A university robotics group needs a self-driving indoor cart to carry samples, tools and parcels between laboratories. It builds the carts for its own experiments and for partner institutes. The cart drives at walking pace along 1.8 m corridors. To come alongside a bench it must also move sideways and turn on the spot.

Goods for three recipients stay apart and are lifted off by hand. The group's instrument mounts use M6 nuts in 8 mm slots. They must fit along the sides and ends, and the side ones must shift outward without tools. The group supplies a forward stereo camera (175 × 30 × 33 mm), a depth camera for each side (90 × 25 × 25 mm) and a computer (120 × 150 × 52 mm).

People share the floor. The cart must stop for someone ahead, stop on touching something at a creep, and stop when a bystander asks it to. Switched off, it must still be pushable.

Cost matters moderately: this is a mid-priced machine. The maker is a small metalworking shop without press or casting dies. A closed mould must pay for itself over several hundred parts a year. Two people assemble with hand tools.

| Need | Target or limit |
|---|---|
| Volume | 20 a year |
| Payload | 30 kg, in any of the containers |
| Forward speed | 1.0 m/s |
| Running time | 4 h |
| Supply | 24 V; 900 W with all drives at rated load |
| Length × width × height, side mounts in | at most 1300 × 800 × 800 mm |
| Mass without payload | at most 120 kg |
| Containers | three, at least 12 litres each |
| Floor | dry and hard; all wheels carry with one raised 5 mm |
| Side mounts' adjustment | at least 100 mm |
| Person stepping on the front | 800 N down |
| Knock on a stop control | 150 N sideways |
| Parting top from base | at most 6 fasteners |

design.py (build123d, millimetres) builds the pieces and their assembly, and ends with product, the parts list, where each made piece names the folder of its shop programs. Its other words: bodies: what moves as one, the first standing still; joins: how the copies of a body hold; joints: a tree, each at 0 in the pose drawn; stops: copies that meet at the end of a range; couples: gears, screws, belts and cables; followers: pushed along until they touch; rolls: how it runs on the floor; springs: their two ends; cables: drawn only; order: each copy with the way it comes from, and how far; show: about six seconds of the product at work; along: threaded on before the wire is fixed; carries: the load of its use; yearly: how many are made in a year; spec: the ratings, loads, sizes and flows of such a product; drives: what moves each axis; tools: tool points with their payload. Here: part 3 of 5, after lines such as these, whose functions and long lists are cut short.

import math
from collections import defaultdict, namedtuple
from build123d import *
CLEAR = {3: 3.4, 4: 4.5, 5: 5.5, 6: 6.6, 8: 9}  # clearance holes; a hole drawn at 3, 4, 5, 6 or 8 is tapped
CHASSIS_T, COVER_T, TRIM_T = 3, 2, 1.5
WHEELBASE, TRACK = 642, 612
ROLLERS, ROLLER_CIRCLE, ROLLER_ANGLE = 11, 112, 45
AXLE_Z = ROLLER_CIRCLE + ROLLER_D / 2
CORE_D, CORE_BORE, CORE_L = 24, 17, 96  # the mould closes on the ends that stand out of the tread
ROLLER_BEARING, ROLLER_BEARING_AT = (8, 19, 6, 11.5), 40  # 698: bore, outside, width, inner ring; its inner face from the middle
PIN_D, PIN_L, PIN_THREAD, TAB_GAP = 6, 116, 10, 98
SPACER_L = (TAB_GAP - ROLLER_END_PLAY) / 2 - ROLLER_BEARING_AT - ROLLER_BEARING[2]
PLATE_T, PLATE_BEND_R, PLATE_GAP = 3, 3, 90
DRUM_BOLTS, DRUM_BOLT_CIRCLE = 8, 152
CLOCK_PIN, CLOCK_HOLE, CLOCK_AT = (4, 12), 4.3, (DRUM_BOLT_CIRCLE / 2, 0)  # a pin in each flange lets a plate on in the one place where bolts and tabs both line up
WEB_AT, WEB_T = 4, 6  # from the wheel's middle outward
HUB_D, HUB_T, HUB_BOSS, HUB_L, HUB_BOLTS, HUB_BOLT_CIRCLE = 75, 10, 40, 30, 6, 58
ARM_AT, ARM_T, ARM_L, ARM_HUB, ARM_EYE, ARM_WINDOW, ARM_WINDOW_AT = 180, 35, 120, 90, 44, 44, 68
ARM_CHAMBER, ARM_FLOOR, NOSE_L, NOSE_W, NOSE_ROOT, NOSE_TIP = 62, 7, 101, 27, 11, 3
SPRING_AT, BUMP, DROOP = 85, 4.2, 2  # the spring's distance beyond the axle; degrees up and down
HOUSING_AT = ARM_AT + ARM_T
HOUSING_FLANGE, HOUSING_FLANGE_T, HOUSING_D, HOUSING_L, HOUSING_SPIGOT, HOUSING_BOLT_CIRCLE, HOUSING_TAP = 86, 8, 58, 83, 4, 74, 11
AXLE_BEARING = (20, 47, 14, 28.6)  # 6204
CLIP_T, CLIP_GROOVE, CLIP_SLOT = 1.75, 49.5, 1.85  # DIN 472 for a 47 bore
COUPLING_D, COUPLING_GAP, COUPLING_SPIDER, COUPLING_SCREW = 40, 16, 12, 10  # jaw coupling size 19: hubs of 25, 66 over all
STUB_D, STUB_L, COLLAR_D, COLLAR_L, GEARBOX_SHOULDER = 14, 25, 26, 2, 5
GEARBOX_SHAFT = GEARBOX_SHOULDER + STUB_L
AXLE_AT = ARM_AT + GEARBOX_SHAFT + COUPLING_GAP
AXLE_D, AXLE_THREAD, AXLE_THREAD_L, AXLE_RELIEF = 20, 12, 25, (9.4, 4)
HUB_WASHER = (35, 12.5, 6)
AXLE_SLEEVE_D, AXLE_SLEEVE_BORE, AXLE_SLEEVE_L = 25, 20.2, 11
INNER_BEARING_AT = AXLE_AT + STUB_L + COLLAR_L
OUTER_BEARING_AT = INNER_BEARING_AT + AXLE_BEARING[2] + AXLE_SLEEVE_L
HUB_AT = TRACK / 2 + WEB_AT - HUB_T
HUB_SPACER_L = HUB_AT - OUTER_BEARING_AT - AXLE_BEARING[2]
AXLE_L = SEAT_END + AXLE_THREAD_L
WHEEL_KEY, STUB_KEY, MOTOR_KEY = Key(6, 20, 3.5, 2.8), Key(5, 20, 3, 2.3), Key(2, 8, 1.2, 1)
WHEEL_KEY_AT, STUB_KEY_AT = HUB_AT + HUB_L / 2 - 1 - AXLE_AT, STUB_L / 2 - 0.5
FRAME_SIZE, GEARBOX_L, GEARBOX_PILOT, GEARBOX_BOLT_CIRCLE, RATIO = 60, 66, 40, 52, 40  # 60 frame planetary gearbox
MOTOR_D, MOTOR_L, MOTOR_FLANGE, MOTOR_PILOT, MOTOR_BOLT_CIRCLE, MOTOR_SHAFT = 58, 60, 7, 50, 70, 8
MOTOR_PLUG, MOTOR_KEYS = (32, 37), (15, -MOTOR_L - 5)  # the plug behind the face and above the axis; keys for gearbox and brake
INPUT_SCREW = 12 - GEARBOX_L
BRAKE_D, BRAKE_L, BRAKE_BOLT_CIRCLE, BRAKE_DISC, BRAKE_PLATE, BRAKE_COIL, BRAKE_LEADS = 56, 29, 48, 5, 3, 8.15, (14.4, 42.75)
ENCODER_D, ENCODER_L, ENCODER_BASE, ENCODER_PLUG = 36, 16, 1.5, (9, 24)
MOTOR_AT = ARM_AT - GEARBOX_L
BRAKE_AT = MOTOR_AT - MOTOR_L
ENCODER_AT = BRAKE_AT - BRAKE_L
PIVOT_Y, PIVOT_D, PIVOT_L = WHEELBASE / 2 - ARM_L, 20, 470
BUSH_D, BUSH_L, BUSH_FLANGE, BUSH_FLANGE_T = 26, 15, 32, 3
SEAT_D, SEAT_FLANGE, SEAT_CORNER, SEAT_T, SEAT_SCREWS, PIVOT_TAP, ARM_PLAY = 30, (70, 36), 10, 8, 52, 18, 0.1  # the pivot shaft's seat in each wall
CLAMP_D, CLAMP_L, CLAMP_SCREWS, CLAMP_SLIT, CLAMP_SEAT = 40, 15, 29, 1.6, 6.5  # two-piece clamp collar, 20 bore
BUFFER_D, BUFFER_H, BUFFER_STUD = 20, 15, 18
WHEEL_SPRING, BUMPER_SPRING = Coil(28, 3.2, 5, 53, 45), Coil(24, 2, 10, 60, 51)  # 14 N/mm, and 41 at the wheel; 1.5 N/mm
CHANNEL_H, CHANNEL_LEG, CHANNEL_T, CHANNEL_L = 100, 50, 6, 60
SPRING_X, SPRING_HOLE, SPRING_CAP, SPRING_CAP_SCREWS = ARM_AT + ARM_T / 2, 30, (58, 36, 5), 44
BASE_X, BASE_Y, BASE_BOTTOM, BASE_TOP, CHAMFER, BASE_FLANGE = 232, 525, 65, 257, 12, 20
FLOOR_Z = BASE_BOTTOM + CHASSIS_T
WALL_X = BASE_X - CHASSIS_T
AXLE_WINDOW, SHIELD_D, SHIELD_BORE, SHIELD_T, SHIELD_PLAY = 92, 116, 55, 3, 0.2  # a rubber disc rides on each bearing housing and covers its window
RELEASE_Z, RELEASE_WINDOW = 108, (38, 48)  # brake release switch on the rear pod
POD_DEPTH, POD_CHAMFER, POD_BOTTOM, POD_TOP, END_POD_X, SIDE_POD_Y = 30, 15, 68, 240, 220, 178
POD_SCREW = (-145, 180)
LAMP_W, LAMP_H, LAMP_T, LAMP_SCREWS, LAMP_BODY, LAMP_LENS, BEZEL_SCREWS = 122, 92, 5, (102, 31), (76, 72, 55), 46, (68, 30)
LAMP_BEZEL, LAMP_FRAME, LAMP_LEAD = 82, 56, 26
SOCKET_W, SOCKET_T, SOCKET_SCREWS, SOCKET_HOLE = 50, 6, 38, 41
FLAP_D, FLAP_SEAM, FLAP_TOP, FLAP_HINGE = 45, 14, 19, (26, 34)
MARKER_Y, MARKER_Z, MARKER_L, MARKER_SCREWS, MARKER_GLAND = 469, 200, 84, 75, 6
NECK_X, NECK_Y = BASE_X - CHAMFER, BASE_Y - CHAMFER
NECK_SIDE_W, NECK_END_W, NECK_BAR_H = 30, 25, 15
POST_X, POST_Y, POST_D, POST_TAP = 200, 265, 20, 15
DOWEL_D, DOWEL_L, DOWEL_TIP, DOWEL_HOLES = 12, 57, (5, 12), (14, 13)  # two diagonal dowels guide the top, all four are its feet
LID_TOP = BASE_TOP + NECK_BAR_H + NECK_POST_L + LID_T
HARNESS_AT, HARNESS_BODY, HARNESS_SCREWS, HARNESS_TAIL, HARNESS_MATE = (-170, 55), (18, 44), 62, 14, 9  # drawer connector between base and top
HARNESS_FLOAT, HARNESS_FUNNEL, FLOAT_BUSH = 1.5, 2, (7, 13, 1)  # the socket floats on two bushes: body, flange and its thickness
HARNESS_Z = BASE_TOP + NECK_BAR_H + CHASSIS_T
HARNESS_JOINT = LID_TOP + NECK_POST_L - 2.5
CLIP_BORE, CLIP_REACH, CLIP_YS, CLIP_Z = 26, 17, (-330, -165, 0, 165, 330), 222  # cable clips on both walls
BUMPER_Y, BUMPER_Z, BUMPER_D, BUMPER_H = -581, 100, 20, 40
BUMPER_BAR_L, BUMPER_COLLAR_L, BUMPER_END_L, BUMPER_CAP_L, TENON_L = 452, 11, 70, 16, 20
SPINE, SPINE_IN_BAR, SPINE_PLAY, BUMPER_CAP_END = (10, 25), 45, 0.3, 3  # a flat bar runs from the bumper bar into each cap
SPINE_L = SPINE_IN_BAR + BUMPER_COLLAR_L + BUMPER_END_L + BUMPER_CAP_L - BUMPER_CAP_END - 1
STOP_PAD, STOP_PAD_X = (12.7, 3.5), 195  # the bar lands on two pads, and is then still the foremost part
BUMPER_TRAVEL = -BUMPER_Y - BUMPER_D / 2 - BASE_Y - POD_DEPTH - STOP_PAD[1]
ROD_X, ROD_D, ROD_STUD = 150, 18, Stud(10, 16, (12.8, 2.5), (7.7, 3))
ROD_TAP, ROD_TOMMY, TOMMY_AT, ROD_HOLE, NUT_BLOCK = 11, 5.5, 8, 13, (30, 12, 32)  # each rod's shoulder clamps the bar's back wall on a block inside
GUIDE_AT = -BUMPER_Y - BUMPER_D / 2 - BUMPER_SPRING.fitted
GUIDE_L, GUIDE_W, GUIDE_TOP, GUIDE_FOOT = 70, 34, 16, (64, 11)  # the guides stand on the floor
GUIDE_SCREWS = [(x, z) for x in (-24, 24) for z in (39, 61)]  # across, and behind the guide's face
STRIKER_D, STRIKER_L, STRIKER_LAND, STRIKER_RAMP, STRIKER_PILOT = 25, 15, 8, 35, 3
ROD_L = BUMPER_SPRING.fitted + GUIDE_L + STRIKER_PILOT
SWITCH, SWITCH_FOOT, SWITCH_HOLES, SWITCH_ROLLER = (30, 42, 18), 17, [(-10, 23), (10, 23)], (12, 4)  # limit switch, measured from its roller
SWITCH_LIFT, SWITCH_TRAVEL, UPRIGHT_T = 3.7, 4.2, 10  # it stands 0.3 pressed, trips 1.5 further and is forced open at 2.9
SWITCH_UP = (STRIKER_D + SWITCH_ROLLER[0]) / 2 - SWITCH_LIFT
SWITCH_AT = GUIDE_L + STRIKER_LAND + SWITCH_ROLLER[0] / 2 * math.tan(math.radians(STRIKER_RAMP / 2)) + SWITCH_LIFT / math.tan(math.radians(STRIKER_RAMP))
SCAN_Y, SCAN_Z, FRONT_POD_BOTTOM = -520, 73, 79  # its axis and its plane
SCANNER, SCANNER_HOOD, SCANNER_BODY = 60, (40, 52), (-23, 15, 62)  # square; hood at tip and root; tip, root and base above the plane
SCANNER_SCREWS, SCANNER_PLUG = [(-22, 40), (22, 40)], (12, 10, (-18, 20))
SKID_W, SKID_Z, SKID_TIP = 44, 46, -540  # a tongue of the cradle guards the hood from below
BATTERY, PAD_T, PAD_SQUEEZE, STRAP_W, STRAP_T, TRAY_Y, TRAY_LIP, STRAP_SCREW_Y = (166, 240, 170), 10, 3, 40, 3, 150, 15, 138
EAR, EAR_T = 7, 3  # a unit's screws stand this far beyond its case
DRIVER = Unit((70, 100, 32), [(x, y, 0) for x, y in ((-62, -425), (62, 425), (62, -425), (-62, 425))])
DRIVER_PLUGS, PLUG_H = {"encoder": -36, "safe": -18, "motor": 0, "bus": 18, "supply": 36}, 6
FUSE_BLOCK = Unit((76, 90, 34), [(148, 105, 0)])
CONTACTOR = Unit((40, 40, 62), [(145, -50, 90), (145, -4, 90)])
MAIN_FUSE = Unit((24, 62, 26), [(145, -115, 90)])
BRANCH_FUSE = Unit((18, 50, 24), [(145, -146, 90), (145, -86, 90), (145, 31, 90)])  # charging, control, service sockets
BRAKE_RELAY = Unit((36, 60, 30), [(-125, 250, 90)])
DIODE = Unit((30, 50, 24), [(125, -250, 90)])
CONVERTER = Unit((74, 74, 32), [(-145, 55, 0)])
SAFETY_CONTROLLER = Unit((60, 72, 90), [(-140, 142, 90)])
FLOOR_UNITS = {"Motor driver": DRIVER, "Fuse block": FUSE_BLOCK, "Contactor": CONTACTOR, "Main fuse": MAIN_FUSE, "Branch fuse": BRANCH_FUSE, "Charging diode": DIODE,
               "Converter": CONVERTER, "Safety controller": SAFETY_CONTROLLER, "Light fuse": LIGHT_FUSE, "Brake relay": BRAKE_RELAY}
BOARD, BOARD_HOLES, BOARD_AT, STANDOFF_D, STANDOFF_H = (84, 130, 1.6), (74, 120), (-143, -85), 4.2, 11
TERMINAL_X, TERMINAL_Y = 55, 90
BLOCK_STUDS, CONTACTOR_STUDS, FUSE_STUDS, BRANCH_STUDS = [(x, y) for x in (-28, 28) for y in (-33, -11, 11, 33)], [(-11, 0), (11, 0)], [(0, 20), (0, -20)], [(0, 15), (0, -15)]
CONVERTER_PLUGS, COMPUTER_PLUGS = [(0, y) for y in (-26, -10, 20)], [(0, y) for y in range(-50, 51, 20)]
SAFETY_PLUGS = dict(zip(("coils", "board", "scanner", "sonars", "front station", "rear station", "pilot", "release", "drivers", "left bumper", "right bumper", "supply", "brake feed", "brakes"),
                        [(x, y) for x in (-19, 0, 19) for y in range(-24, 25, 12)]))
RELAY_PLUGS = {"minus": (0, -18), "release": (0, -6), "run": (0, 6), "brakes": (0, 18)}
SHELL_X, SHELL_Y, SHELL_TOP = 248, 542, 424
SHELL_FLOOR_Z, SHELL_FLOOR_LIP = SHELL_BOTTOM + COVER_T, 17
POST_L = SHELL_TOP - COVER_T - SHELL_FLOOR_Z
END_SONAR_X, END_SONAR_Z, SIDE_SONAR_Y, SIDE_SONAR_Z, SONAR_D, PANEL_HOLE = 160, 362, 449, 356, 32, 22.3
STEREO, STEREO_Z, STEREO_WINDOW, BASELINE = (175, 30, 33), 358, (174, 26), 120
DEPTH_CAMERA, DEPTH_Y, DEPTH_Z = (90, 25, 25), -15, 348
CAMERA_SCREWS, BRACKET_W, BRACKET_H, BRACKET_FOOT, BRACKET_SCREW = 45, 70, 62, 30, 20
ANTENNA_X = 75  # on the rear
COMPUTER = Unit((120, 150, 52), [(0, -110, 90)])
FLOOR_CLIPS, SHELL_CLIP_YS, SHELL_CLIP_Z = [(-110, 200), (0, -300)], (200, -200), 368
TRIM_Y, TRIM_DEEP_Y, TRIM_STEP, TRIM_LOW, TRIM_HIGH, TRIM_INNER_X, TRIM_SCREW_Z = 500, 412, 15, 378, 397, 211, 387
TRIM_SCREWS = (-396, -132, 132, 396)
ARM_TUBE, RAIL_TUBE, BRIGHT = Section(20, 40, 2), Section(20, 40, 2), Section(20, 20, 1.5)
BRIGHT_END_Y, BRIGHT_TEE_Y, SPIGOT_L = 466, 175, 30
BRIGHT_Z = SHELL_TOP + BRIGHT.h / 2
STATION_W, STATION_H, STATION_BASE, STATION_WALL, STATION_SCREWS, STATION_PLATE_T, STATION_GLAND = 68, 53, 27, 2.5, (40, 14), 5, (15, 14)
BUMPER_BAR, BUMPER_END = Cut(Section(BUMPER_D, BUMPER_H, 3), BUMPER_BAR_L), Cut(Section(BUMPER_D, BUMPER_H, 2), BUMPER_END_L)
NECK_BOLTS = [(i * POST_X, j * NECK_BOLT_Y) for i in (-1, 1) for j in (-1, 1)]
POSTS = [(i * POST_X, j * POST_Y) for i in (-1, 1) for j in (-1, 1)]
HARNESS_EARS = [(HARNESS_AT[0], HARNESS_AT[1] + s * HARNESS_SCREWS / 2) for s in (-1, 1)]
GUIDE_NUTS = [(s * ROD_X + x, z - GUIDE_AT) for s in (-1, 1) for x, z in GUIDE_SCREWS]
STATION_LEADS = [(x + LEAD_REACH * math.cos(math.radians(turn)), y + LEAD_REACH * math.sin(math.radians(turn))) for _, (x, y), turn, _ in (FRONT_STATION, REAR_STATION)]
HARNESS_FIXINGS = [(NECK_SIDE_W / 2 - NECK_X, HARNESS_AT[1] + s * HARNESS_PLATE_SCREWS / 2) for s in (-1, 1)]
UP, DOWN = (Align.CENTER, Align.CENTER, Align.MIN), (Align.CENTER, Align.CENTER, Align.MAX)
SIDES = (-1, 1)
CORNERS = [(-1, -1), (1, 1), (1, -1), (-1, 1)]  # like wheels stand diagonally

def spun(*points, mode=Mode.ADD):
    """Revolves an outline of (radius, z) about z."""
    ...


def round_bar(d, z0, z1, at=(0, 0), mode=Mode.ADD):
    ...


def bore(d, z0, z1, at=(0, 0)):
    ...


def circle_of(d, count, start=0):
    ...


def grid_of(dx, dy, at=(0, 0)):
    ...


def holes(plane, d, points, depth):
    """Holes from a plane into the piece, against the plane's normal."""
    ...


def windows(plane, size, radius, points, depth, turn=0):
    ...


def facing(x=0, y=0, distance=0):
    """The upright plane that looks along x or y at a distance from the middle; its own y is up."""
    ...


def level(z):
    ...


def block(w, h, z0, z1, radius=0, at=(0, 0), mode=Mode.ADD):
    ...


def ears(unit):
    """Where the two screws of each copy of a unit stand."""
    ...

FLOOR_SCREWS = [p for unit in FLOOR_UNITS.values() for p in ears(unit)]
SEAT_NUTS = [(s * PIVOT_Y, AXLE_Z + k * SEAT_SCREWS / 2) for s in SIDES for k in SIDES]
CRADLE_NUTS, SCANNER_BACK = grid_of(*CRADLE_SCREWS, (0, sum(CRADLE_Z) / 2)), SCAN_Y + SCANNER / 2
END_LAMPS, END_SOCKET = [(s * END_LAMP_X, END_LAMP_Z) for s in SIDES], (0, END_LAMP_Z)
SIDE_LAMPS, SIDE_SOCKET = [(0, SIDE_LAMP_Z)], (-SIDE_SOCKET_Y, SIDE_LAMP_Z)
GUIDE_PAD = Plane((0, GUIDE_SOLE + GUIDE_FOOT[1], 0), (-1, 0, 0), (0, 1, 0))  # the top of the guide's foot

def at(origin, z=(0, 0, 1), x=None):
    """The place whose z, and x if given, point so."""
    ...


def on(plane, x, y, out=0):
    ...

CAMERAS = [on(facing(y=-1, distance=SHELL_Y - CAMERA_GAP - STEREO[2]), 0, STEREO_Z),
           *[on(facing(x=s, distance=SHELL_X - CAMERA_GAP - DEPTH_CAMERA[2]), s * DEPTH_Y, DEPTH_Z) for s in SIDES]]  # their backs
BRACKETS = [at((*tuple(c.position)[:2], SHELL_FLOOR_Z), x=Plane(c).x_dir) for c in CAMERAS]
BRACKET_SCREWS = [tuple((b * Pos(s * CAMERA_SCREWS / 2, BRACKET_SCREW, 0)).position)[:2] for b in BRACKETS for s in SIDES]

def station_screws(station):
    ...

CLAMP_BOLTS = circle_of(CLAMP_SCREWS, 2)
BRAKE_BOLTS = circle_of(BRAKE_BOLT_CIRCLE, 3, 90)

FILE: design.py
def make_brake_body():
    with BuildPart() as body:
        round_bar(BRAKE_D, BRAKE_COIL, BRAKE_L)
        chamfer(body.edges().group_by(Axis.Z)[-1], 0.56)
        bore(34.56, BRAKE_L - 0.8, BRAKE_L)
        for bolt in BRAKE_BOLTS:
            round_bar(5.5, 0, BRAKE_COIL, bolt)
        bore(15, 0, BRAKE_L)
        holes(level(BRAKE_L), 3.2, BRAKE_BOLTS, BRAKE_L)
        block(3.6, 6, BRAKE_LEADS[0] - 1.15, BRAKE_LEADS[0] + 1.15, at=(0, -BRAKE_D / 2), mode=Mode.SUBTRACT)
    return body.part


def make_brake_plate():
    with BuildPart() as plate:
        round_bar(BRAKE_D - 1, BRAKE_DISC, BRAKE_DISC + BRAKE_PLATE)
        bore(15, 0, BRAKE_L)
        holes(level(BRAKE_L), 5.9, BRAKE_BOLTS, BRAKE_L)
    return plate.part


def make_brake_disc():
    with BuildPart() as disc:
        round_bar(40.5, 0, BRAKE_DISC)
        round_bar(14, 0, 10)
        bore(MOTOR_SHAFT, 0, 10)
        block(MOTOR_KEY.width, 5, 0, 10, at=(0, 2.5), mode=Mode.SUBTRACT)
    return disc.part


def make_encoder_case():
    with BuildPart() as case:
        round_bar(ENCODER_D, -ENCODER_L, 0)
        round_bar(BRAKE_D, -ENCODER_BASE, 0)
        block(12, 10, -ENCODER_PLUG[0] - 3, 3 - ENCODER_PLUG[0], at=(0, 5 - ENCODER_PLUG[1]))
        bore(28, 2 - ENCODER_L, 0)
        holes(Plane.XY, 3.2, BRAKE_BOLTS, ENCODER_BASE)
    return case.part


def make_encoder_disc():
    with BuildPart() as disc:
        round_bar(14, -10, -2)
        round_bar(27.8, -10, -9)
        bore(MOTOR_SHAFT - 0.04, -10, -2)  # a moulded hub that is pushed on by hand
    return disc.part


# ---------------------------------------------------------------- bought lamps, sensors and electrics (the panel or floor is z = 0)
def make_lamp_body():
    x, y = LAMP_W / 2, LAMP_H / 2
    quarter = [(x, y - 22), (x - 22, y)]
    half = quarter + [(-u, v) for u, v in quarter[::-1]]
    with BuildPart() as lamp:
        with BuildSketch() as flange:
            Polygon(*half, *[(-u, -v) for u, v in half], align=None)
            fillet(flange.vertices(), 10)
        extrude(amount=LAMP_T)
        with BuildSketch(level(LAMP_T)):
            add(flange.sketch)
            Rectangle(LAMP_BEZEL, LAMP_H + 2, mode=Mode.INTERSECT)
        extrude(amount=2)
        block(LAMP_FRAME, LAMP_FRAME, LAMP_T + 0.5, LAMP_T + 2, 4, mode=Mode.SUBTRACT)
        block(*LAMP_BODY[:2], 22 - LAMP_BODY[2], 0, 8)
        for k in range(-3, 4):
            block(4, LAMP_BODY[1] - 8, -LAMP_BODY[2], 22 - LAMP_BODY[2], at=(10 * k, 0))  # cooling fins
        block(LAMP_LENS, LAMP_LENS, 0, LAMP_T + 2, 3, mode=Mode.SUBTRACT)
        holes(level(LAMP_T), CLEAR[5], grid_of(*LAMP_SCREWS), LAMP_T)
        holes(level(LAMP_T + 2), 3, BEZEL_HOLES, 7)
    return lamp.part


BEZEL_HOLES = [(i * BEZEL_SCREWS[0] / 2, j * BEZEL_SCREWS[1]) for i in SIDES for j in (-1, 0, 1)]


def make_lamp_lens():
    with BuildPart() as lens:
        block(LAMP_LENS, LAMP_LENS, 0, LAMP_T, 3)
        with Locations(level(LAMP_T)):
            with GridLocations(LAMP_LENS / 2, LAMP_LENS / 2, 2, 2):
                Cone(4, 10.5, 3, align=DOWN, mode=Mode.SUBTRACT)  # a reflector for each diode
    return lens.part


def socket_flange():
    block(SOCKET_W, SOCKET_W, 0, SOCKET_T, 4)
    holes(level(SOCKET_T), CLEAR[4], grid_of(SOCKET_SCREWS, SOCKET_SCREWS), SOCKET_T)


def make_flap_socket():
    r, (width, reach) = FLAP_D / 2, FLAP_HINGE
    with BuildPart() as socket:
        socket_flange()
        spun((0, SOCKET_T), (r - 1, SOCKET_T), (r - 1, FLAP_SEAM - 0.5), (r - 2, FLAP_SEAM - 0.5), (r - 2, FLAP_SEAM), (r, FLAP_SEAM), (r, FLAP_TOP - 1), (r - 1, FLAP_TOP), (0, FLAP_TOP))
        block(width, reach / 2, SOCKET_T, FLAP_TOP, 2, (0, 0.75 * reach))  # the flap's hinge, with the hole of its pin
        holes(facing(x=1, distance=width / 2), 3, [(reach - 6, FLAP_SEAM - 1)], width)
        round_bar(SOCKET_HOLE - 1, -36, 0)
    return socket.part


def make_isolator_body():
    with BuildPart() as body:
        socket_flange()
        round_bar(SOCKET_HOLE - 1, -45, 0)
    return body.part


def make_isolator_knob():
    with BuildPart() as knob:
        round_bar(36, SOCKET_T, SOCKET_T + 5)
        block(10, 40, SOCKET_T + 5, SOCKET_T + 22, 4)
    return knob.part


def make_marker_base():
    with BuildPart() as base:
        block(MARKER_L, 17, 0, EAR_T, 3)
        round_bar(6.4, -MARKER_GLAND, 0)  # takes the lead through the wall
        holes(level(EAR_T), CLEAR[3], circle_of(MARKER_SCREWS, 2), EAR_T)
    return base.part


def make_marker_lens():
    with BuildPart() as lens:
        block(MARKER_SCREWS - 9, 15, EAR_T, 8, 2)
        fillet(lens.faces().sort_by(Axis.Z)[-1].edges(), 1.5)
        holes(level(8), 5, [(10 * k - 25, 0) for k in range(6)], 0.6)
    return lens.part


def make_sonar():
    with BuildPart() as sonar:
        spun((0, -28), (11, -28), (11, 0), (SONAR_D / 2, 0), (SONAR_D / 2 - 2, 3), (9, 3), (8.5, 1.5), (7.5, 1.5), (7.5, 2.5), (0, 2.5))
    return sonar.part


def make_panel_nut():
    with BuildPart() as nut:
        round_bar(29, 0, 6)
        holes(level(6), 3, circle_of(29, 12), 6)
        bore(22, 0, 6)
    return nut.part


def make_stop_head():
    with BuildPart() as head:
        round_bar(40, 20, 39)
        fillet(head.edges().sort_by(Axis.Z)[-1], 9.5)
        round_bar(18, 11, 20)
    return head.part


def station_box(station, z0, z1, hollow0, hollow1):
    block(STATION_W, station.length, z0, z1, 5)
    block(STATION_W - 2 * STATION_WALL, station.length - 2 * STATION_WALL, hollow0, hollow1, 3.5, mode=Mode.SUBTRACT)


def stop_at(station):
    return 0, (STATION_W - station.length) / 2


def make_station_base(station):
    d, length = STATION_GLAND
    with BuildPart() as base:
        station_box(station, 0, STATION_BASE, STATION_WALL, STATION_BASE)
        holes(level(STATION_WALL), CLEAR[4], station_screws(station), STATION_WALL)
        round_bar(d, -length, 0, station.offset)  # cable gland
    return base.part


def make_station_lid(station, buttons=()):
    """With the stop button's collar, and the contacts of each button."""
    with BuildPart() as lid:
        station_box(station, STATION_BASE, STATION_H, STATION_BASE, STATION_H - STATION_WALL)
        fillet(lid.edges().group_by(Axis.Z)[-1], 2)
        round_bar(29.5, STATION_H, STATION_H + 11, stop_at(station))
        for place in (stop_at(station), *[(0, y) for y in buttons]):
            block(38, 29, 10, STATION_H - STATION_WALL, at=place)
        holes(level(STATION_H), 5.5, grid_of(STATION_W - 13, station.length - 13), 1.5)  # its captive screws
    return lid.part


def make_release_switch():
    with BuildPart() as switch:
        spun((0, -13), (11, -13), (11, 0), (15, 0), (15, 7.5), (13.5, 9), (9.5, 9), (9.5, 10.5), (0, 10.5))
        block(2, 8, 2, 10.5, mode=Mode.SUBTRACT)
    return switch.part


def make_release_contacts():
    with BuildPart() as contacts:
        block(30, 34, -20, -13, 2)
        for side in SIDES:
            block(9.8, 40, -45, -20, at=(10 * side, 0))
    return contacts.part


def make_push_button():
    """Flush in its collar."""
    with BuildPart() as button:
        spun((0, 0), (14.5, 0), (14.5, 10), (13.5, 11), (11.5, 11), (11.5, 10), (0, 10))
    return button.part


def make_antenna():
    with BuildPart() as dome:
        spun((0, -14), (11, -14), (11, 0), (20, 0), (18, 27), (12, 34), (0, 34))
    return dome.part


def camera_case(size):
    block(*size[:2], 0, size[2], size[1])
    holes(level(5), 3, circle_of(CAMERA_SCREWS, 2), 5)


def make_stereo_camera():
    with BuildPart() as camera:
        camera_case(STEREO)
        holes(level(STEREO[2]), 20, circle_of(BASELINE, 2), 2)
    return camera.part


def make_stereo_lens():
    with BuildPart() as lens:
        round_bar(20, 0, 2)
    return lens.part


def make_depth_camera():
    with BuildPart() as camera:
        camera_case(DEPTH_CAMERA)
        windows(level(DEPTH_CAMERA[2]), (DEPTH_CAMERA[0] - 9, DEPTH_CAMERA[1] - 8), DEPTH_CAMERA[1], [(0, 0)], 2)
    return camera.part


def make_depth_window():
    with BuildPart() as pane:
        block(DEPTH_CAMERA[0] - 9, DEPTH_CAMERA[1] - 8, 0, 2, DEPTH_CAMERA[1])
        holes(level(2), 9, [(x, 0) for x in (-32, -12, 17, 32)], 1)
    return pane.part


def make_safety_scanner():
    """Head down; its plane is z = 0, and it looks toward -y"""
    (tip, root, base), (plug_d, plug_l, plug_at) = SCANNER_BODY, SCANNER_PLUG
    with BuildPart() as scanner:
        block(SCANNER, SCANNER, root, base, 4)
        spun((0, tip), (SCANNER_HOOD[0] / 2, tip), (SCANNER_HOOD[1] / 2, root), (0, root))
        round_bar(plug_d, base, base + plug_l, plug_at)
        holes(facing(y=1, distance=SCANNER / 2), 3, SCANNER_SCREWS, 5)
    return scanner.part


def make_bumper_switch():
    """Lies on z = 0, above its roller at the origin; the lead leaves at +y."""
    w, length, t = SWITCH
    with BuildPart() as switch:
        block(w, length, 0, t, 2, (0, SWITCH_FOOT + length / 2))
        holes(level(t), 4.2, SWITCH_HOLES, t)
        holes(facing(y=-1, distance=-SWITCH_FOOT), 10.1, [(0, t / 2)], 6 + SWITCH_TRAVEL + 1)
    return switch.part


def make_switch_plunger():
    """With its roller."""
    d, width = SWITCH_ROLLER
    with BuildPart() as plunger:
        add(Solid.make_cylinder(5, SWITCH_FOOT + 8, Plane((0, -2, SWITCH[2] / 2), z_dir=(0, 1, 0))))
        with Locations(Location((0, 0, SWITCH[2] / 2), (0, 90, 0))):
            Cylinder(d / 2, width)
    return plunger.part


def make_battery():
    with BuildPart() as battery:
        block(*BATTERY[:2], 0, BATTERY[2], 6)
        for side in SIDES:
            round_bar(16, BATTERY[2], BATTERY[2] + 8, (TERMINAL_X, side * TERMINAL_Y))  # M6 terminals
    return battery.part


def eared_case(unit, fins=0, studs=(), sockets=()):
    """A case with an ear at each end; on top cooling fins, terminal studs or sockets."""
    w, length, height = unit.size
    with BuildPart() as case:
        block(w, length, 0, height, 2)
        block(14, length + 4 * EAR, 0, EAR_T, 3)
        holes(level(EAR_T), CLEAR[4], circle_of(length + 2 * EAR, 2, 90), EAR_T)
        for k in range(fins):
            block(w / (2 * fins + 1), length, height - 8, height, at=((2 * k + 1 - fins) * w / (2 * fins + 1), 0), mode=Mode.SUBTRACT)
        for stud in studs:
            round_bar(7, height, height + PLUG_H, stud)
        for socket in sockets:
            block(16, 10, height - 8, height + PLUG_H, 1, socket)
    return case.part

def make_motor_driver():
    return eared_case(DRIVER, fins=6, sockets=[(0, y) for y in DRIVER_PLUGS.values()])


def make_fuse_block():
    return eared_case(FUSE_BLOCK, studs=BLOCK_STUDS)


def make_contactor():
    return eared_case(CONTACTOR, studs=CONTACTOR_STUDS)


def make_main_fuse():
    return eared_case(MAIN_FUSE, studs=FUSE_STUDS)


def make_branch_fuse():
    return eared_case(BRANCH_FUSE, studs=BRANCH_STUDS)


def make_brake_relay():
    return eared_case(BRAKE_RELAY, sockets=RELAY_PLUGS.values())


def make_charging_diode():
    return eared_case(DIODE, studs=BRANCH_STUDS)


def connector_half(z0, z1, hole=CLEAR[4]):
    """A half of the drawer connector, with its flange on z = 0."""
    block(*HARNESS_BODY, z0, z1, 2)
    block(HARNESS_BODY[0] + 6, HARNESS_SCREWS + 16, 0, EAR_T, 3)
    holes(level(EAR_T), hole, circle_of(HARNESS_SCREWS, 2, 90), EAR_T)


def make_harness_socket():
    """Its funnel draws it under the plug."""
    mouth, inside = HARNESS_JOINT - HARNESS_Z, [size - 3.6 for size in HARNESS_BODY]
    with BuildPart() as socket:
        connector_half(-HARNESS_TAIL, mouth, FLOAT_BUSH[0] + 2 * HARNESS_FLOAT)
        block(*(size + 2 * HARNESS_FUNNEL for size in HARNESS_BODY), mouth - 5, mouth, 3)
        block(*inside, mouth - HARNESS_MATE - 2, mouth, 1, mode=Mode.SUBTRACT)
        chamfer(socket.faces().sort_by(Axis.Z)[-1].inner_wires()[0].edges(), HARNESS_FUNNEL + 0.5)
    return socket.part


def make_float_bush():
    d, flange, t = FLOAT_BUSH
    with BuildPart() as bush:
        round_bar(d, 0, EAR_T + 0.2)
        round_bar(flange, EAR_T + 0.2, EAR_T + 0.2 + t)
        bore(4.3, 0, EAR_T + 0.2 + t)
    return bush.part


def make_harness_plug():
    face = HARNESS_JOINT - SHELL_FLOOR_Z
    with BuildPart() as plug:
        connector_half(face + 1, HARNESS_TAIL)
        block(*(size - 4 for size in HARNESS_BODY), face - HARNESS_MATE, face + 1, 1)
        chamfer(plug.faces().sort_by(Axis.Z)[0].edges(), 0.9)
    return plug.part


def make_converter():
    return eared_case(CONVERTER, fins=6, sockets=CONVERTER_PLUGS)


def make_safety_controller():
    return eared_case(SAFETY_CONTROLLER, sockets=SAFETY_PLUGS.values())


def make_computer():
    return eared_case(COMPUTER, fins=10, sockets=COMPUTER_PLUGS)


# ---------------------------------------------------------------- where each copy stands, and the order of assembly
PLACES, BODIES, JOINS, JOINTS = defaultdict(list), {"chassis": []}, [], []
STOPS, SPRINGS, COUPLES, FOLLOWERS, DRIVES, TYRES = [], [], [], [], [], []
HOME, FLIP, X, Y, Z = Location(), Rot(180, 0, 0), Vector(1, 0, 0), Vector(0, 1, 0), Vector(0, 0, 1)
END_NAME, SIDE_NAME = {-1: "front", 1: "rear"}, {-1: "right", 1: "left"}


def xyz(vector):
    return [round(v, 4) + 0.0 for v in vector]


def spot(place, *local):
    return xyz((place * Pos(*local)).position)


def way_of(place, local=Z):
    return (place * Pos(local)).position - place.position


def spread(place, points, z=0):
    return [place * Pos(x, y, z) for x, y in points]


def lying(start, heading, inward):
    """The place of a tube that runs from start; its y points to the inside of its mitres."""
    return at(start, heading.cross(inward), heading)


def hinge(name, carrier, place, axis, **more):
    JOINTS.append({"name": name, "type": "hinge", "on": carrier, "moves": name, "at": xyz(place.position), "axis": xyz(axis), **more})


class Job:
    """A run of assembly steps, for the robot or for a group that is built aside."""

    def __init__(self, name, body="chassis"):
        self.name, self.body, self.steps = name, body, []

    def copy(self, piece, place, body, joins):
        PLACES[piece].append(place)
        name = f"{piece}-{len(PLACES[piece])}"
        BODIES.setdefault(body or self.body, []).append(name)
        JOINS.extend([name, other, kind] for kind, others in joins.items() for other in ([others] if isinstance(others, str) else others))
        return name

    def step(self, names, way, travel):
        move = {"path": [xyz(leg) for leg in way]} if isinstance(way, list) else {"from": xyz(way), "travel": travel}
        self.steps.append({"put": names, **(move if self.steps else {})})

    def fit(self, piece, place, way=None, travel=30, body=None, **joins):
        """One copy, which comes along its own z unless a way or a path is given."""
        name = self.copy(piece, place, body, joins)
        self.step([name], way or way_of(place), travel)
        return name

    def fit_all(self, piece, places, way=None, travel=30, body=None, **joins):
        """Several copies; those that come the same way share a step."""
        names, batches = [self.copy(piece, place, body, joins) for place in places], defaultdict(list)
        for name, place in zip(names, places):
            batches[tuple(xyz(way or way_of(place)))].append(name)
        for direction, batch in batches.items():
            self.step(batch, direction, travel)
        return names

    def unit(self, parts, way=None, travel=30):
        """The parts of one bought unit, each as (piece, place) or (piece, place, body)."""
        names = [self.copy(piece, place, body[0] if body else None, {}) for piece, place, *body in parts]
        self.step(names, way or way_of(parts[0][1]), travel)
        return names

    def mount(self, group, way, travel=60):
        self.steps.append({"group": group.name, "steps": group.steps})
        self.step(["@" + group.name], way, travel)


def clinch(job, d, skin, points, t, sheet):
    """Clinch nuts in the back of a sheet."""
    job.fit_all(f"Clinch nut M{d}", [place * FLIP for place in spread(skin, points, -t)], travel=6, press=sheet)


def key_in(job, piece, key, shaft, shaft_d, z, body=None):
    job.fit(piece, shaft * at((shaft_d / 2 - key.shaft_depth, 0, z), X, Z), travel=10, body=body)


def coupling_on(job, place, body, travel=15):
    job.fit("Coupling hub", place, travel=45, body=body)
    job.fit("Set screw M5x10, thread lock", place * at((-STUB_D / 2 - 10, 0, COUPLING_SCREW - STUB_L), -X), travel=travel, body=body)


def buffer_on(job, place, *onward):
    """Screwed in by hand, with thread lock."""
    return job.unit([("Buffer stud", place * FLIP), ("Buffer rubber", place * FLIP)], [way_of(place) * (BUFFER_STUD + 2), *onward])[1]


class Corner:
    """The frames and bodies of one wheel with its drive."""

    def __init__(self, sx, sy):
        self.sx, self.sy, self.out, self.name = sx, sy, sx * X, f"{END_NAME[sy]} {SIDE_NAME[sx]}"
        self.arm, self.wheel, self.rotor = (f"{self.name} {part}" for part in ("arm", "wheel", "rotor"))
        self.middle = Vector(0, sy * WHEELBASE / 2, AXLE_Z)
        self.seat = Vector(sx * SPRING_X, sy * (WHEELBASE / 2 + SPRING_AT), AXLE_Z + NOSE_W / 2)  # the spring's foot

    def on_arm(self, u):
        return at(self.middle + self.out * u, self.out, self.sy * Y)

    def on_motor(self, u):
        return at(self.middle + self.out * u, self.out, -self.sx * Y)  # the plugs look up

    def on_wheel(self, u):
        return at(self.middle + self.out * u, self.out, -Z)

    def on_roller(self, k):
        return self.on_wheel(TRACK / 2) * Rot(0, 0, 360 * k / ROLLERS) * Pos(ROLLER_CIRCLE, 0, 0) * Rot(ROLLER_ANGLE * self.sx * self.sy, 0, 0)

    def on_pivot(self, u):
        return at((self.sx * u, self.sy * PIVOT_Y, AXLE_Z), self.out, Z)


def roller_on(job, c, k):
    """The roller, with its bearings, sleeve and spacers, goes between the tabs as one unit."""
    place = c.on_roller(k)
    name, ends = f"{c.name} roller {k + 1}", (place, place * FLIP)
    roller = Job(name, name)
    core = roller.fit("Roller core", place)
    tread = roller.fit("Roller tread", place, travel=CORE_L + 5, overmould=core)
    for end in ends:
        seat = end * Pos(0, 0, ROLLER_BEARING_AT)
        JOINS.append([roller.unit([("Roller bearing outer", seat), ("Roller bearing inner", seat, c.wheel)], travel=12)[0], core, "press"])
        if end is place:
            sleeve = roller.fit("Roller sleeve", place * FLIP, travel=TAB_GAP + 5, body=c.wheel)
    roller.fit_all("Roller spacer", [end * Pos(0, 0, TAB_GAP / 2 - SPACER_L) for end in ends], travel=8, body=c.wheel, press=sleeve)
    job.mount(roller, way_of(place, X), 45)
    job.fit("Roller axle", place, travel=PIN_L + 5)
    hinge(name, c.wheel, place, way_of(place))
    return tread


def wheel_on(job, c):
    wheel, middle = Job(c.wheel, c.wheel), c.on_wheel(TRACK / 2)
    drum = wheel.fit("Wheel drum", middle)
    wheel.fit_all("Spring pin 4x12", [side * Pos(*CLOCK_AT, PLATE_GAP / 2 + PLATE_T - CLOCK_PIN[1]) for side in (middle, middle * FLIP)], travel=15, press=drum)
    wheel.fit("Wheel hub", c.on_wheel(HUB_AT), -c.out, 70)
    wheel.fit_all("Cap screw M6x16, thread lock", spread(middle, circle_of(HUB_BOLT_CIRCLE, HUB_BOLTS, 30), WEB_AT + WEB_T), travel=60)
    plate, bolts = "Wheel plate left" if c.sx == c.sy else "Wheel plate right", circle_of(DRUM_BOLT_CIRCLE, DRUM_BOLTS, 180 / DRUM_BOLTS)

    def bolt_down(side):
        wheel.fit_all("Washer M6", spread(side, bolts, PLATE_GAP / 2 + PLATE_T), travel=5)
        wheel.fit_all("Cap screw M6x16, thread lock", spread(side, bolts, PLATE_GAP / 2 + PLATE_T + 1.6))

    wheel.fit(plate, middle * FLIP * Pos(0, 0, PLATE_GAP / 2))
    bolt_down(middle * FLIP)
    wheel.fit(plate, middle * Pos(0, 0, PLATE_GAP / 2))  # until it is bolted it lifts a little on its spigot and pin, which opens the tabs for the rollers
    TYRES.append([c.wheel, *[roller_on(wheel, c, k) for k in range(ROLLERS)]])
    bolt_down(middle)
    wheel.fit_all("Dome nut M6, thread lock", [c.on_roller(k) * end * Pos(0, 0, TAB_GAP / 2 + PLATE_T) for k in range(ROLLERS) for end in (HOME, FLIP)], travel=10)  # 3 N m
    job.mount(wheel, c.out, 100)
    job.fit("Hub washer", c.on_wheel(HUB_AT + HUB_L), body=c.wheel)
    job.fit("Lock nut M12", c.on_wheel(HUB_AT + HUB_L + HUB_WASHER[2]), body=c.wheel)
    hinge(c.wheel, c.arm, middle, X)


def gearmotor_on(job, c):
    unit, face = Job(c.name + " gearmotor", c.arm), c.on_wheel(ARM_AT)
    _, output, pinion = unit.unit([("Gearbox", c.on_motor(ARM_AT)), ("Gearbox output", face, c.wheel), ("Gearbox input", face, c.rotor)])
    key_in(unit, "Key 5x5x20", STUB_KEY, face, STUB_D, GEARBOX_SHAFT - STUB_L / 2, c.wheel)
    motor, brake, encoder = (c.on_motor(u) for u in (MOTOR_AT, BRAKE_AT, ENCODER_AT))
    drive, shaft = Job(c.name + " motor", c.arm), c.on_wheel(MOTOR_AT)
    stator, rotor = drive.unit([("Motor stator", motor), ("Motor rotor", shaft, c.rotor)])
    for z in MOTOR_KEYS:
        key_in(drive, "Key 2x2x8", MOTOR_KEY, shaft, MOTOR_SHAFT, z, c.rotor)
    unit.mount(drive, -c.out)
    unit.fit("Set screw M4x8, thread lock", face * at((-MOTOR_SHAFT / 2 - 8, 0, INPUT_SCREW), -X), body=c.rotor)
    unit.fit_all("Cap screw M4x16, thread lock", [p * FLIP for p in spread(motor, circle_of(MOTOR_BOLT_CIRCLE, 4, 45), -MOTOR_FLANGE)])
    unit.unit([("Brake", brake * Rot(0, 180, 0)), ("Brake plate", brake * Rot(0, 180, 0)), ("Brake disc", c.on_wheel(BRAKE_AT) * Rot(0, 0, 90) * FLIP, c.rotor)], -c.out, 50)
    code_wheel = unit.unit([("Encoder", encoder), ("Encoder disc", encoder, c.rotor)], -c.out)[1]
    unit.fit_all("Cap screw M3x35, thread lock", [p * FLIP for p in spread(encoder, BRAKE_BOLTS, -ENCODER_BASE)], travel=40)
    JOINS.append([code_wheel, rotor, "press"])
    job.mount(unit, -c.out)
    job.fit_all("Cap screw M5x16, thread lock", spread(c.on_arm(ARM_AT), circle_of(GEARBOX_BOLT_CIRCLE, 4, 45), ARM_FLOOR), travel=45)
    coupling_on(job, face * Pos(0, 0, GEARBOX_SHAFT), c.wheel, ARM_HUB / 2)
    hinge(c.rotor, c.arm, motor, X)
    COUPLES.append({"follows": c.rotor, "drive": c.wheel, "ratio": RATIO, "between": [pinion, output], "unit": True})
    DRIVES.append({"joint": c.wheel, "by": [stator, rotor], "rated": 17, "peak": 40, "speed": 450, "brake": True})


def arm_on(job, c):
    lower = buffer_on(job, at(c.seat + Z * (WHEEL_SPRING.fitted + CHANNEL_T - CHANNEL_H)), -50 * c.out, 220 * Z)
    swing = Job(c.arm, c.arm)
    arm = swing.fit("Swing arm", c.on_arm(ARM_AT))
    swing.fit_all("Pivot bush", [c.on_pivot(HOUSING_AT), c.on_pivot(ARM_AT) * FLIP], press=arm)
    c.nose = buffer_on(swing, at(c.seat))
    gearmotor_on(swing, c)
    job.mount(swing, [-80 * c.sy * Y, -40 * c.out, 220 * Z])
    hinge(c.arm, "chassis", c.on_pivot(ARM_AT), c.sy * X, range=[-DROOP, BUMP])
    STOPS.append({"joint": c.arm, "at": -DROOP, "between": [arm, lower]})


def pivot_on(job, pair):
    """The shaft goes through the walls' wide holes and the unsprung arms; the seats then centre it, and the collars close round it."""
    shaft = job.fit("Pivot shaft", pair[0].on_pivot(0), travel=PIVOT_L + 20)
    for c in pair:
        seat = c.on_pivot(BASE_X)
        job.fit("Pivot seat", seat)
        job.fit_all("Cap screw M6x16, thread lock", spread(seat, circle_of(SEAT_SCREWS, 2), SEAT_T))
        job.fit("Cap screw M8x20, thread lock", seat * Pos(0, 0, SEAT_T))
    for c in pair:
        collar = at(c.on_pivot(ARM_AT - BUSH_FLANGE_T - ARM_PLAY - CLAMP_L / 2).position, Z, Y)
        job.fit("Clamp collar base", collar * FLIP, [-15 * Z, -20 * c.out, 45 * c.sy * Y, 220 * Z], clamp=shaft)
        job.fit("Clamp collar cap", collar, travel=170, clamp=shaft)
        job.fit_all("Cap screw M5x16, thread lock", spread(collar, CLAMP_BOLTS, CLAMP_SEAT))


def spring_on(job, c):
    """The spring drops in while the arm hangs on its lower buffer, 1 short of its free length; the cap's screws take that up."""
    top = c.seat + Z * WHEEL_SPRING.fitted
    spring = job.fit("Wheel spring", at(c.seat), [(WHEEL_SPRING.fitted + 2) * Z, -45 * c.out, 120 * Z])
    cap_job, plate = Job(c.name + " spring cap"), at(top, Z, Y)
    cap_job.fit("Spring cap", plate)
    upper = buffer_on(cap_job, at(top, -Z))
    job.mount(cap_job, [(BUFFER_H + 2) * Z, -45 * c.out, 120 * Z])
    job.fit_all("Cap screw M5x12, thread lock", spread(plate, circle_of(SPRING_CAP_SCREWS, 2), SPRING_CAP[2]), travel=100)
    SPRINGS.append({"copy": spring, "from": ["chassis", xyz(top)], "to": [c.arm, xyz(c.seat)]})
    STOPS.append({"joint": c.arm, "at": BUMP, "between": [c.nose, upper]})


def bearing_unit_on(job, c):
    def bearing(job, u, travel):
        return job.unit([("Axle bearing outer", c.on_wheel(u), c.arm), ("Axle bearing inner", c.on_wheel(u), c.wheel)], travel=travel)

    shaft, start = Job(c.name + " axle", c.wheel), c.on_wheel(AXLE_AT)
    axle = shaft.fit("Drive axle", start)
    rings = [bearing(shaft, INNER_BEARING_AT, AXLE_L)]
    shaft.fit("Axle sleeve", c.on_wheel(OUTER_BEARING_AT - AXLE_SLEEVE_L), travel=AXLE_L)
    key_in(shaft, "Key 5x5x20", STUB_KEY, start, STUB_D, STUB_KEY_AT)
    coupling_on(shaft, start * FLIP, c.wheel)
    unit = Job(c.name + " bearing unit", c.arm)
    housing = unit.fit("Bearing housing", c.on_arm(HOUSING_AT))
    unit.fit("Circlip", c.on_arm(OUTER_BEARING_AT - CLIP_T), snap=housing)
    rings.append(bearing(unit, OUTER_BEARING_AT, 30))
    unit.fit("Circlip", c.on_arm(OUTER_BEARING_AT + AXLE_BEARING[2]), snap=housing)
    unit.mount(shaft, -c.out, AXLE_L + 20)
    unit.fit("Hub spacer", c.on_wheel(HUB_AT - HUB_SPACER_L), travel=65, body=c.wheel)
    key_in(unit, "Key 6x6x20", WHEEL_KEY, start, AXLE_D, WHEEL_KEY_AT, c.wheel)
    JOINS.extend([inner, axle, "press"] for _, inner in rings)
    job.fit("Coupling spider", c.on_wheel(AXLE_AT - COUPLING_GAP), body=c.wheel)
    job.mount(unit, c.out)
    job.fit_all("Cap screw M5x16, thread lock", spread(c.on_arm(HOUSING_AT), circle_of(HOUSING_BOLT_CIRCLE, 4, 45), HOUSING_FLANGE_T), body=c.arm)
    job.fit("Axle shield", c.on_arm(BASE_X + SHIELD_PLAY), travel=AXLE_L + 10, body=c.arm)  # stretched over the housing into its groove


POD_SKINS = {"Front pod": facing(y=-1, distance=BASE_Y + POD_DEPTH), "Rear pod": facing(y=1, distance=BASE_Y + POD_DEPTH)}
PODS = [(piece, skin, END_LAMPS, END_SOCKET) for piece, skin in POD_SKINS.items()]
PODS += [("Side pod", facing(x=s, distance=BASE_X + POD_DEPTH), SIDE_LAMPS, SIDE_SOCKET) for s in SIDES]
POD_FITTINGS = {"Front pod": ["Charging inlet"], "Rear pod": ["Isolator", "Isolator knob"], "Side pod": ["Flap socket"]}
POD_SCREWS = {"Front pod": [], "Rear pod": [], "Side pod": [POD_SCREW]}


def base_on(job, corners):
    tub = job.fit("Base tub", HOME)
    clinch(job, 6, Pos(0, 0, FLOOR_Z), [(0, s * STRAP_SCREW_Y) for s in SIDES] + GUIDE_NUTS, CHASSIS_T, tub)
    clinch(job, 4, Pos(0, 0, FLOOR_Z), FLOOR_SCREWS, CHASSIS_T, tub)
    job.fit_all("Clinch standoff M3x14", spread(HOME, grid_of(*BOARD_HOLES, BOARD_AT), BASE_BOTTOM), -Z, 20, press=tub)
    for s in SIDES:
        clinch(job, 6, facing(x=s, distance=BASE_X).location, SEAT_NUTS, CHASSIS_T, tub)
    for c in corners:
        start = (c.sx * WALL_X, c.seat.Y - c.sx * CHANNEL_L / 2, c.seat.Z + WHEEL_SPRING.fitted - CHANNEL_H / 2)
        job.fit("Spring channel", at(start, -c.out, c.sx * Y), [-50 * c.out, 200 * Z], weld=tub)
    front = Job("front wall")
    wall = front.fit("Front wall", HOME, weld=tub)
    clinch(front, 4, facing(y=1, distance=CHASSIS_T - BASE_Y).location, CRADLE_NUTS, CHASSIS_T, wall)
    job.mount(front, -Y, 50)
    walls = [wall, job.fit("Rear wall", Rot(0, 0, 180), Y, 50, weld=tub)]
    for (piece, skin, lamps, socket), wall in zip(PODS, [*walls, tub, tub]):
        bulge = Job(f"pod {len(job.steps)}")
        sheet = bulge.fit(piece, at(skin.origin - skin.z_dir * POD_DEPTH, x=skin.x_dir))
        clinch(bulge, 5, skin.location, [p for lamp in lamps for p in grid_of(*LAMP_SCREWS, lamp)] + POD_SCREWS[piece], COVER_T, sheet)
        clinch(bulge, 4, skin.location, grid_of(SOCKET_SCREWS, SOCKET_SCREWS, socket), COVER_T, sheet)
        job.mount(bulge, skin.z_dir)
        JOINS.append([sheet, wall, "weld"])
    z = BASE_TOP + NECK_BAR_H / 2
    bars = job.fit_all("Neck side bar", [Pos(s * (NECK_X - NECK_SIDE_W / 2), 0, z) * Rot(0, 0, 90 * s) for s in SIDES], weld=tub)
    for s, wall in zip(SIDES, walls):
        job.fit("Neck end bar", Pos(0, s * (NECK_Y - NECK_END_W / 2), z), weld=[wall, *bars])
        job.fit("Button screw M8x16", at((0, s * NECK_Y, z), s * Y))  # blanks a mounting thread


def bumper_on(job):
    bar_job = Job("bumper", "bumper")
    bar = bar_job.fit("Bumper bar", Pos(-BUMPER_BAR_L / 2, BUMPER_Y, BUMPER_Z))
    feet, guides, strikers = [at((s * ROD_X, -GUIDE_AT, BUMPER_Z), Y, -X) for s in SIDES], [], []
    for s, foot in zip(SIDES, feet):
        along = lambda u: at((s * (BUMPER_BAR_L / 2 + u), BUMPER_Y, BUMPER_Z), s * X, s * Y)
        back = at((s * ROD_X, BUMPER_Y + BUMPER_D / 2, BUMPER_Z), Y)
        bar_job.fit("Bumper nut block", Pos(back.position - Y * (BUMPER_BAR.section.wall + NUT_BLOCK[1] / 2)), s * X, BUMPER_BAR_L / 2 - ROD_X + NUT_BLOCK[0])
        bar_job.fit("Bumper rod", back)  # 15 N m, with thread lock
        collar = bar_job.fit("Bumper collar", along(0), travel=SPINE_IN_BAR + 5, glue=bar)
        spine = bar_job.fit("Bumper spine", lying(along(-SPINE_IN_BAR).position, s * X, s * Y), s * X, SPINE_L, glue=collar)
        end = bar_job.fit("Bumper end", lying(along(BUMPER_COLLAR_L).position, s * X, s * Y), s * X, SPINE_L, glue=collar)
        bar_job.fit("Bumper cap", along(BUMPER_COLLAR_L + BUMPER_END_L), travel=40, glue=[end, spine])
        spring = bar_job.fit("Bumper spring", back, travel=ROD_L + 5, body="chassis")
        SPRINGS.append({"copy": spring, "from": ["chassis", spot(back, 0, 0, BUMPER_SPRING.fitted)], "to": ["bumper", spot(back, 0, 0, 0)]})
        guides.append(job.fit("Bumper guide", foot, [-15 * s * X, 36 * Y, 200 * Z]))
        job.fit_all("Washer M6", spread(foot * GUIDE_PAD.location, GUIDE_SCREWS), travel=5)
        job.fit_all("Cap screw M6x20, thread lock", spread(foot * GUIDE_PAD.location, GUIDE_SCREWS, 1.6), travel=50)  # 3 N m
    pads = job.fit_all("Bumper stop pad", [on(POD_SKINS["Front pod"], s * STOP_PAD_X, BUMPER_Z) for s in SIDES], glue="Front pod-1")
    job.mount(bar_job, -Y, ROD_L + 10)
    for s, foot in zip(SIDES, feet):
        strikers.append(job.fit("Bumper striker", foot * Pos(0, 0, GUIDE_L), body="bumper"))
        job.fit("Cap screw M5x20, thread lock", foot * Pos(0, 0, GUIDE_L + STRIKER_L), body="bumper")
        switch, name = foot * Pos(0, SWITCH_UP, SWITCH_AT - SWITCH[2] / 2), SIDE_NAME[s] + " bumper switch"
        plunger = job.unit([("Bumper switch", switch), ("Switch plunger", switch, name)], [20 * Y, 200 * Z])[1]
        job.fit_all("Cap screw M4x35", spread(switch, SWITCH_HOLES, SWITCH[2]), travel=40)
        job.fit_all("Lock nut M4", [p * FLIP for p in spread(switch, SWITCH_HOLES, -UPRIGHT_T)], travel=10)
        JOINTS.append({"name": name, "type": "slide", "on": "chassis", "moves": name, "at": spot(switch, 0, 0, SWITCH[2] / 2), "axis": [0, 0, 1], "range": [0, SWITCH_TRAVEL]})
        FOLLOWERS.append({"joint": name, "between": [plunger, strikers[-1]], "toward": -1})
    JOINTS.append({"name": "bumper", "type": "slide", "on": "chassis", "moves": "bumper", "at": [0, BUMPER_Y, BUMPER_Z], "axis": [0, 1, 0], "range": [0, BUMPER_TRAVEL]})
    STOPS.extend([{"joint": "bumper", "at": 0, "between": [strikers[0], guides[0]]}, {"joint": "bumper", "at": BUMPER_TRAVEL, "between": [bar, pads[0]]}])


def scanner_on(job):
    unit, place = Job("scanner"), Pos(0, SCAN_Y, SCAN_Z)
    unit.fit("Scanner cradle", HOME)
    unit.fit("Safety scanner", place, -Y, SCANNER)
    unit.fit_all("Cap screw M3x6", spread(place * facing(y=1, distance=SCANNER / 2).location, SCANNER_SCREWS, CHASSIS_T))
    job.mount(unit, [(FLOOR_Z + 2 - SKID_Z) * Z, 70 * Y, 210 * Z])
    job.fit_all("Cap screw M4x8, thread lock", spread(facing(y=1, distance=2 * CHASSIS_T - BASE_Y).location, CRADLE_NUTS), travel=80)


def units_on(job, piece, unit, floor):
    for x, y, turn in unit.places:
        job.fit(piece, Pos(x, y, floor) * Rot(0, 0, turn), [10 * Z, Vector(-x, -y) / 100, 200 * Z])
    job.fit_all("Cap screw M4x8, thread lock", spread(HOME, ears(unit), floor + EAR_T))


def electrics_on(job):
    for piece, unit in FLOOR_UNITS.items():
        units_on(job, piece, unit, FLOOR_Z)
    feet = grid_of(*BOARD_HOLES, BOARD_AT)
    job.fit("Controller board", Pos(*BOARD_AT, FLOOR_Z + STANDOFF_H), travel=200)
    job.fit_all("Cap screw M3x6", spread(HOME, feet, FLOOR_Z + STANDOFF_H + BOARD[2]))
    pan = Pos(0, 0, FLOOR_Z + COVER_T)
    job.fit("Battery tray", Pos(0, 0, FLOOR_Z), travel=210)
    job.fit("Battery", pan, travel=210)
    strap_job = Job("battery strap")
    strap = strap_job.fit("Battery strap", pan)
    strap_job.fit("Battery pad", pan * Pos(0, 0, BATTERY[2] - PAD_SQUEEZE), X, 50, glue=strap)
    job.mount(strap_job, Z, 210)
    job.fit_all("Cap screw M6x12, thread lock", spread(pan, [(0, s * STRAP_SCREW_Y) for s in SIDES], STRAP_T))
    for s in SIDES:
        for y in CLIP_YS:
            job.fit("Cable clip", at((s * WALL_X, y, CLIP_Z), -s * X, Y), [-45 * s * X, 80 * Z], glue="Base tub-1")
    holder, top = Job("harness socket"), Pos(0, 0, HARNESS_Z)
    clinch(holder, 4, top, HARNESS_EARS, CHASSIS_T, holder.fit("Harness plate", top * Pos(0, 0, -CHASSIS_T)))
    holder.unit([("Harness socket", top * Pos(*HARNESS_AT)), *[("Float bush", place) for place in spread(top, HARNESS_EARS)]])
    holder.fit_all("Cap screw M4x10, thread lock", spread(top, HARNESS_EARS, EAR_T + 0.2 + FLOAT_BUSH[2]))
    job.mount(holder, Z)
    job.fit_all("Cap screw M4x8, thread lock", spread(top, HARNESS_FIXINGS))


def fittings_on(job):
    for piece, skin, lamps, socket in PODS:
        for lamp in spread(skin.location, lamps):
            job.unit([("Work lamp", lamp), ("Work lamp lens", lamp)], travel=LAMP_BODY[2] + 5)
            job.fit_all("Cap screw M3x6", spread(lamp, BEZEL_HOLES, LAMP_T + 2))
            job.fit_all("Button screw M5x10", spread(lamp, grid_of(*LAMP_SCREWS), LAMP_T))
        job.fit_all("Button screw M5x10", spread(skin.location, POD_SCREWS[piece]))  # blanks a mounting thread
        place = on(skin, *socket)
        job.unit([(part, place) for part in POD_FITTINGS[piece]], travel=50)
        job.fit_all("Cap screw M4x10", spread(place, grid_of(SOCKET_SCREWS, SOCKET_SCREWS), SOCKET_T))
    for sx, sy in CORNERS:
        marker = on(facing(x=sx, distance=BASE_X), sx * sy * MARKER_Y, MARKER_Z)
        job.unit([("Marker lamp", marker), ("Marker lens", marker)])
        job.fit_all("Cap screw M3x6", spread(marker, circle_of(MARKER_SCREWS, 2), EAR_T))
    release = on(POD_SKINS["Rear pod"], 0, RELEASE_Z)
    in_panel(job, ["Release switch"], release, [-80 * Y, 220 * Z])
    job.fit("Release switch contacts", release, [-70 * Y, 220 * Z])


def in_panel(job, parts, place, nut_way=None):
    job.unit([(piece, place) for piece in parts], travel=40)
    job.fit("Panel nut", place * Pos(0, 0, -COVER_T) * FLIP, nut_way)

def housing_on(job):
    lid_job = Job("lid")
    lid = lid_job.fit("Base lid", HOME)
    lid_job.fit_all("Neck post", spread(HOME, NECK_BOLTS, BASE_TOP + NECK_BAR_H), -Z, glue=lid)
    lid_job.fit_all("Neck post", spread(HOME, NECK_BOLTS, LID_TOP), glue=lid)
    job.mount(lid_job, Z)

    deck, top = Job("housing floor"), Pos(0, 0, SHELL_FLOOR_Z)
    floor = deck.fit("Housing floor", HOME)
    clinch(deck, 4, top, BRACKET_SCREWS + ears(COMPUTER) + HARNESS_EARS, COVER_T, floor)
    deck.fit("Harness plug", top * Pos(*HARNESS_AT))
    deck.fit_all("Cap screw M4x8, thread lock", spread(top, HARNESS_EARS, EAR_T))
    deck.fit_all("Cable clip", [p * Rot(0, 0, 90) for p in spread(top, FLOOR_CLIPS)], glue=floor)
    deck.fit_all("Housing post", spread(top, POSTS))
    deck.fit_all("Housing dowel", [p * FLIP for p in spread(top, POSTS, -COVER_T)])  # with thread lock
    deck.fit_all("Camera bracket", BRACKETS)
    deck.fit_all("Cap screw M4x8, thread lock", spread(top, BRACKET_SCREWS, COVER_T))
    stereo, *depth = CAMERAS
    deck.unit([("Stereo camera", stereo), *[("Stereo lens", lens) for lens in spread(stereo, circle_of(BASELINE, 2), STEREO[2] - 2)]])
    for camera in depth:
        deck.unit([("Depth camera", camera), ("Depth camera window", camera * Pos(0, 0, DEPTH_CAMERA[2] - 2))])
    deck.fit_all("Cap screw M3x6", [p * FLIP for camera in CAMERAS for p in spread(camera, circle_of(CAMERA_SCREWS, 2), -COVER_T)])
    units_on(deck, "Computer", COMPUTER, SHELL_FLOOR_Z)
    job.mount(deck, Z, DOWEL_L + 10)
    job.fit_all("Washer M8", spread(top, NECK_BOLTS))
    job.fit_all("Cap screw M8x50", spread(top, NECK_BOLTS, 1.6), travel=70)
    job.fit_all("Key guide", [at((x, y, SHELL_FLOOR_Z), Z, -y * Y) for x, y in NECK_BOLTS], travel=POST_L + 5)

    hood, rear = Job("housing shell"), facing(y=1, distance=SHELL_Y)
    shell = hood.fit("Housing shell", HOME)
    for s in SIDES:
        flank, screws = facing(x=s, distance=SHELL_X), [(y, TRIM_SCREW_Z) for y in TRIM_SCREWS]
        clinch(hood, 4, flank.location, screws, COVER_T, shell)
        hood.fit("Trim strip", Rot(0, 0, 90 - 90 * s), s * X, 50)
        hood.fit_all("Button screw M4x8", spread(flank.location, screws, TRIM_T))
        for k in SIDES:
            in_panel(hood, ["Sonar"], on(flank, k * SIDE_SONAR_Y, SIDE_SONAR_Z))
            in_panel(hood, ["Sonar"], on(facing(y=s, distance=SHELL_Y), k * END_SONAR_X, END_SONAR_Z))
    hood.fit_all("Cable clip", [at((SHELL_X - COVER_T, y, SHELL_CLIP_Z), -X, Y) for y in SHELL_CLIP_YS], glue=shell)
    in_panel(hood, ["Antenna"], on(rear, ANTENNA_X, END_SONAR_Z))
    hood.fit_all("Grommet", spread(HOME, STATION_LEADS, SHELL_TOP))
    job.mount(hood, Z, 130)


def bright_frame_on(job):
    frame, half, crosses = Job("bright frame"), BRIGHT.w / 2, []
    for sx in SIDES:
        side, joints = Job(SIDE_NAME[sx] + " frame side"), {}
        along = lambda y, heading: at((sx * POST_X, y, BRIGHT_Z), Z, heading)
        middle = side.fit("Frame long tube", along(half - BRIGHT_TEE_Y, Y))
        for sy in SIDES:
            joints[sy * BRIGHT_TEE_Y] = tee = side.fit("Frame tee", along(sy * BRIGHT_TEE_Y, sx * Y), sy * Y, 40, press=middle)
            tube = side.fit("Frame short tube", along(sy * (BRIGHT_TEE_Y + half), sy * Y), sy * Y, 40, press=tee)
            joints[sy * BRIGHT_END_Y] = side.fit("Frame elbow", lying((sx * POST_X, sy * BRIGHT_END_Y, BRIGHT_Z), -sy * Y, -sx * X), sy * Y, 40, press=tube)
        frame.mount(side, sx * X, 40)
        crosses = crosses or frame.fit_all("Frame cross tube", [Pos(half - POST_X, y, BRIGHT_Z) for y in joints], X, 40)
        JOINS.extend([cross, joint, "press"] for cross, joint in zip(crosses, joints.values()))
    frame.fit_all("Frame crush sleeve", spread(HOME, POSTS, SHELL_TOP + BRIGHT.wall))
    job.mount(frame, Z)


def chain(job, links, start, heading, inward, way=None, **first):
    """Mitred tubes welded end to end; gives their copies and their places."""
    names, places, start = [], [], Vector(start)
    for piece, cut in links:
        places.append(lying(start, heading, inward))
        names.append(job.fit(piece, places[-1], way, 60, **({"weld": names[-1]} if names else first)))
        turn = Axis((0, 0, 0), heading.cross(inward))
        start, heading, inward = start + heading * cut.length, heading.rotate(turn, -2 * cut.end), inward.rotate(turn, -2 * cut.end)
    return names, places
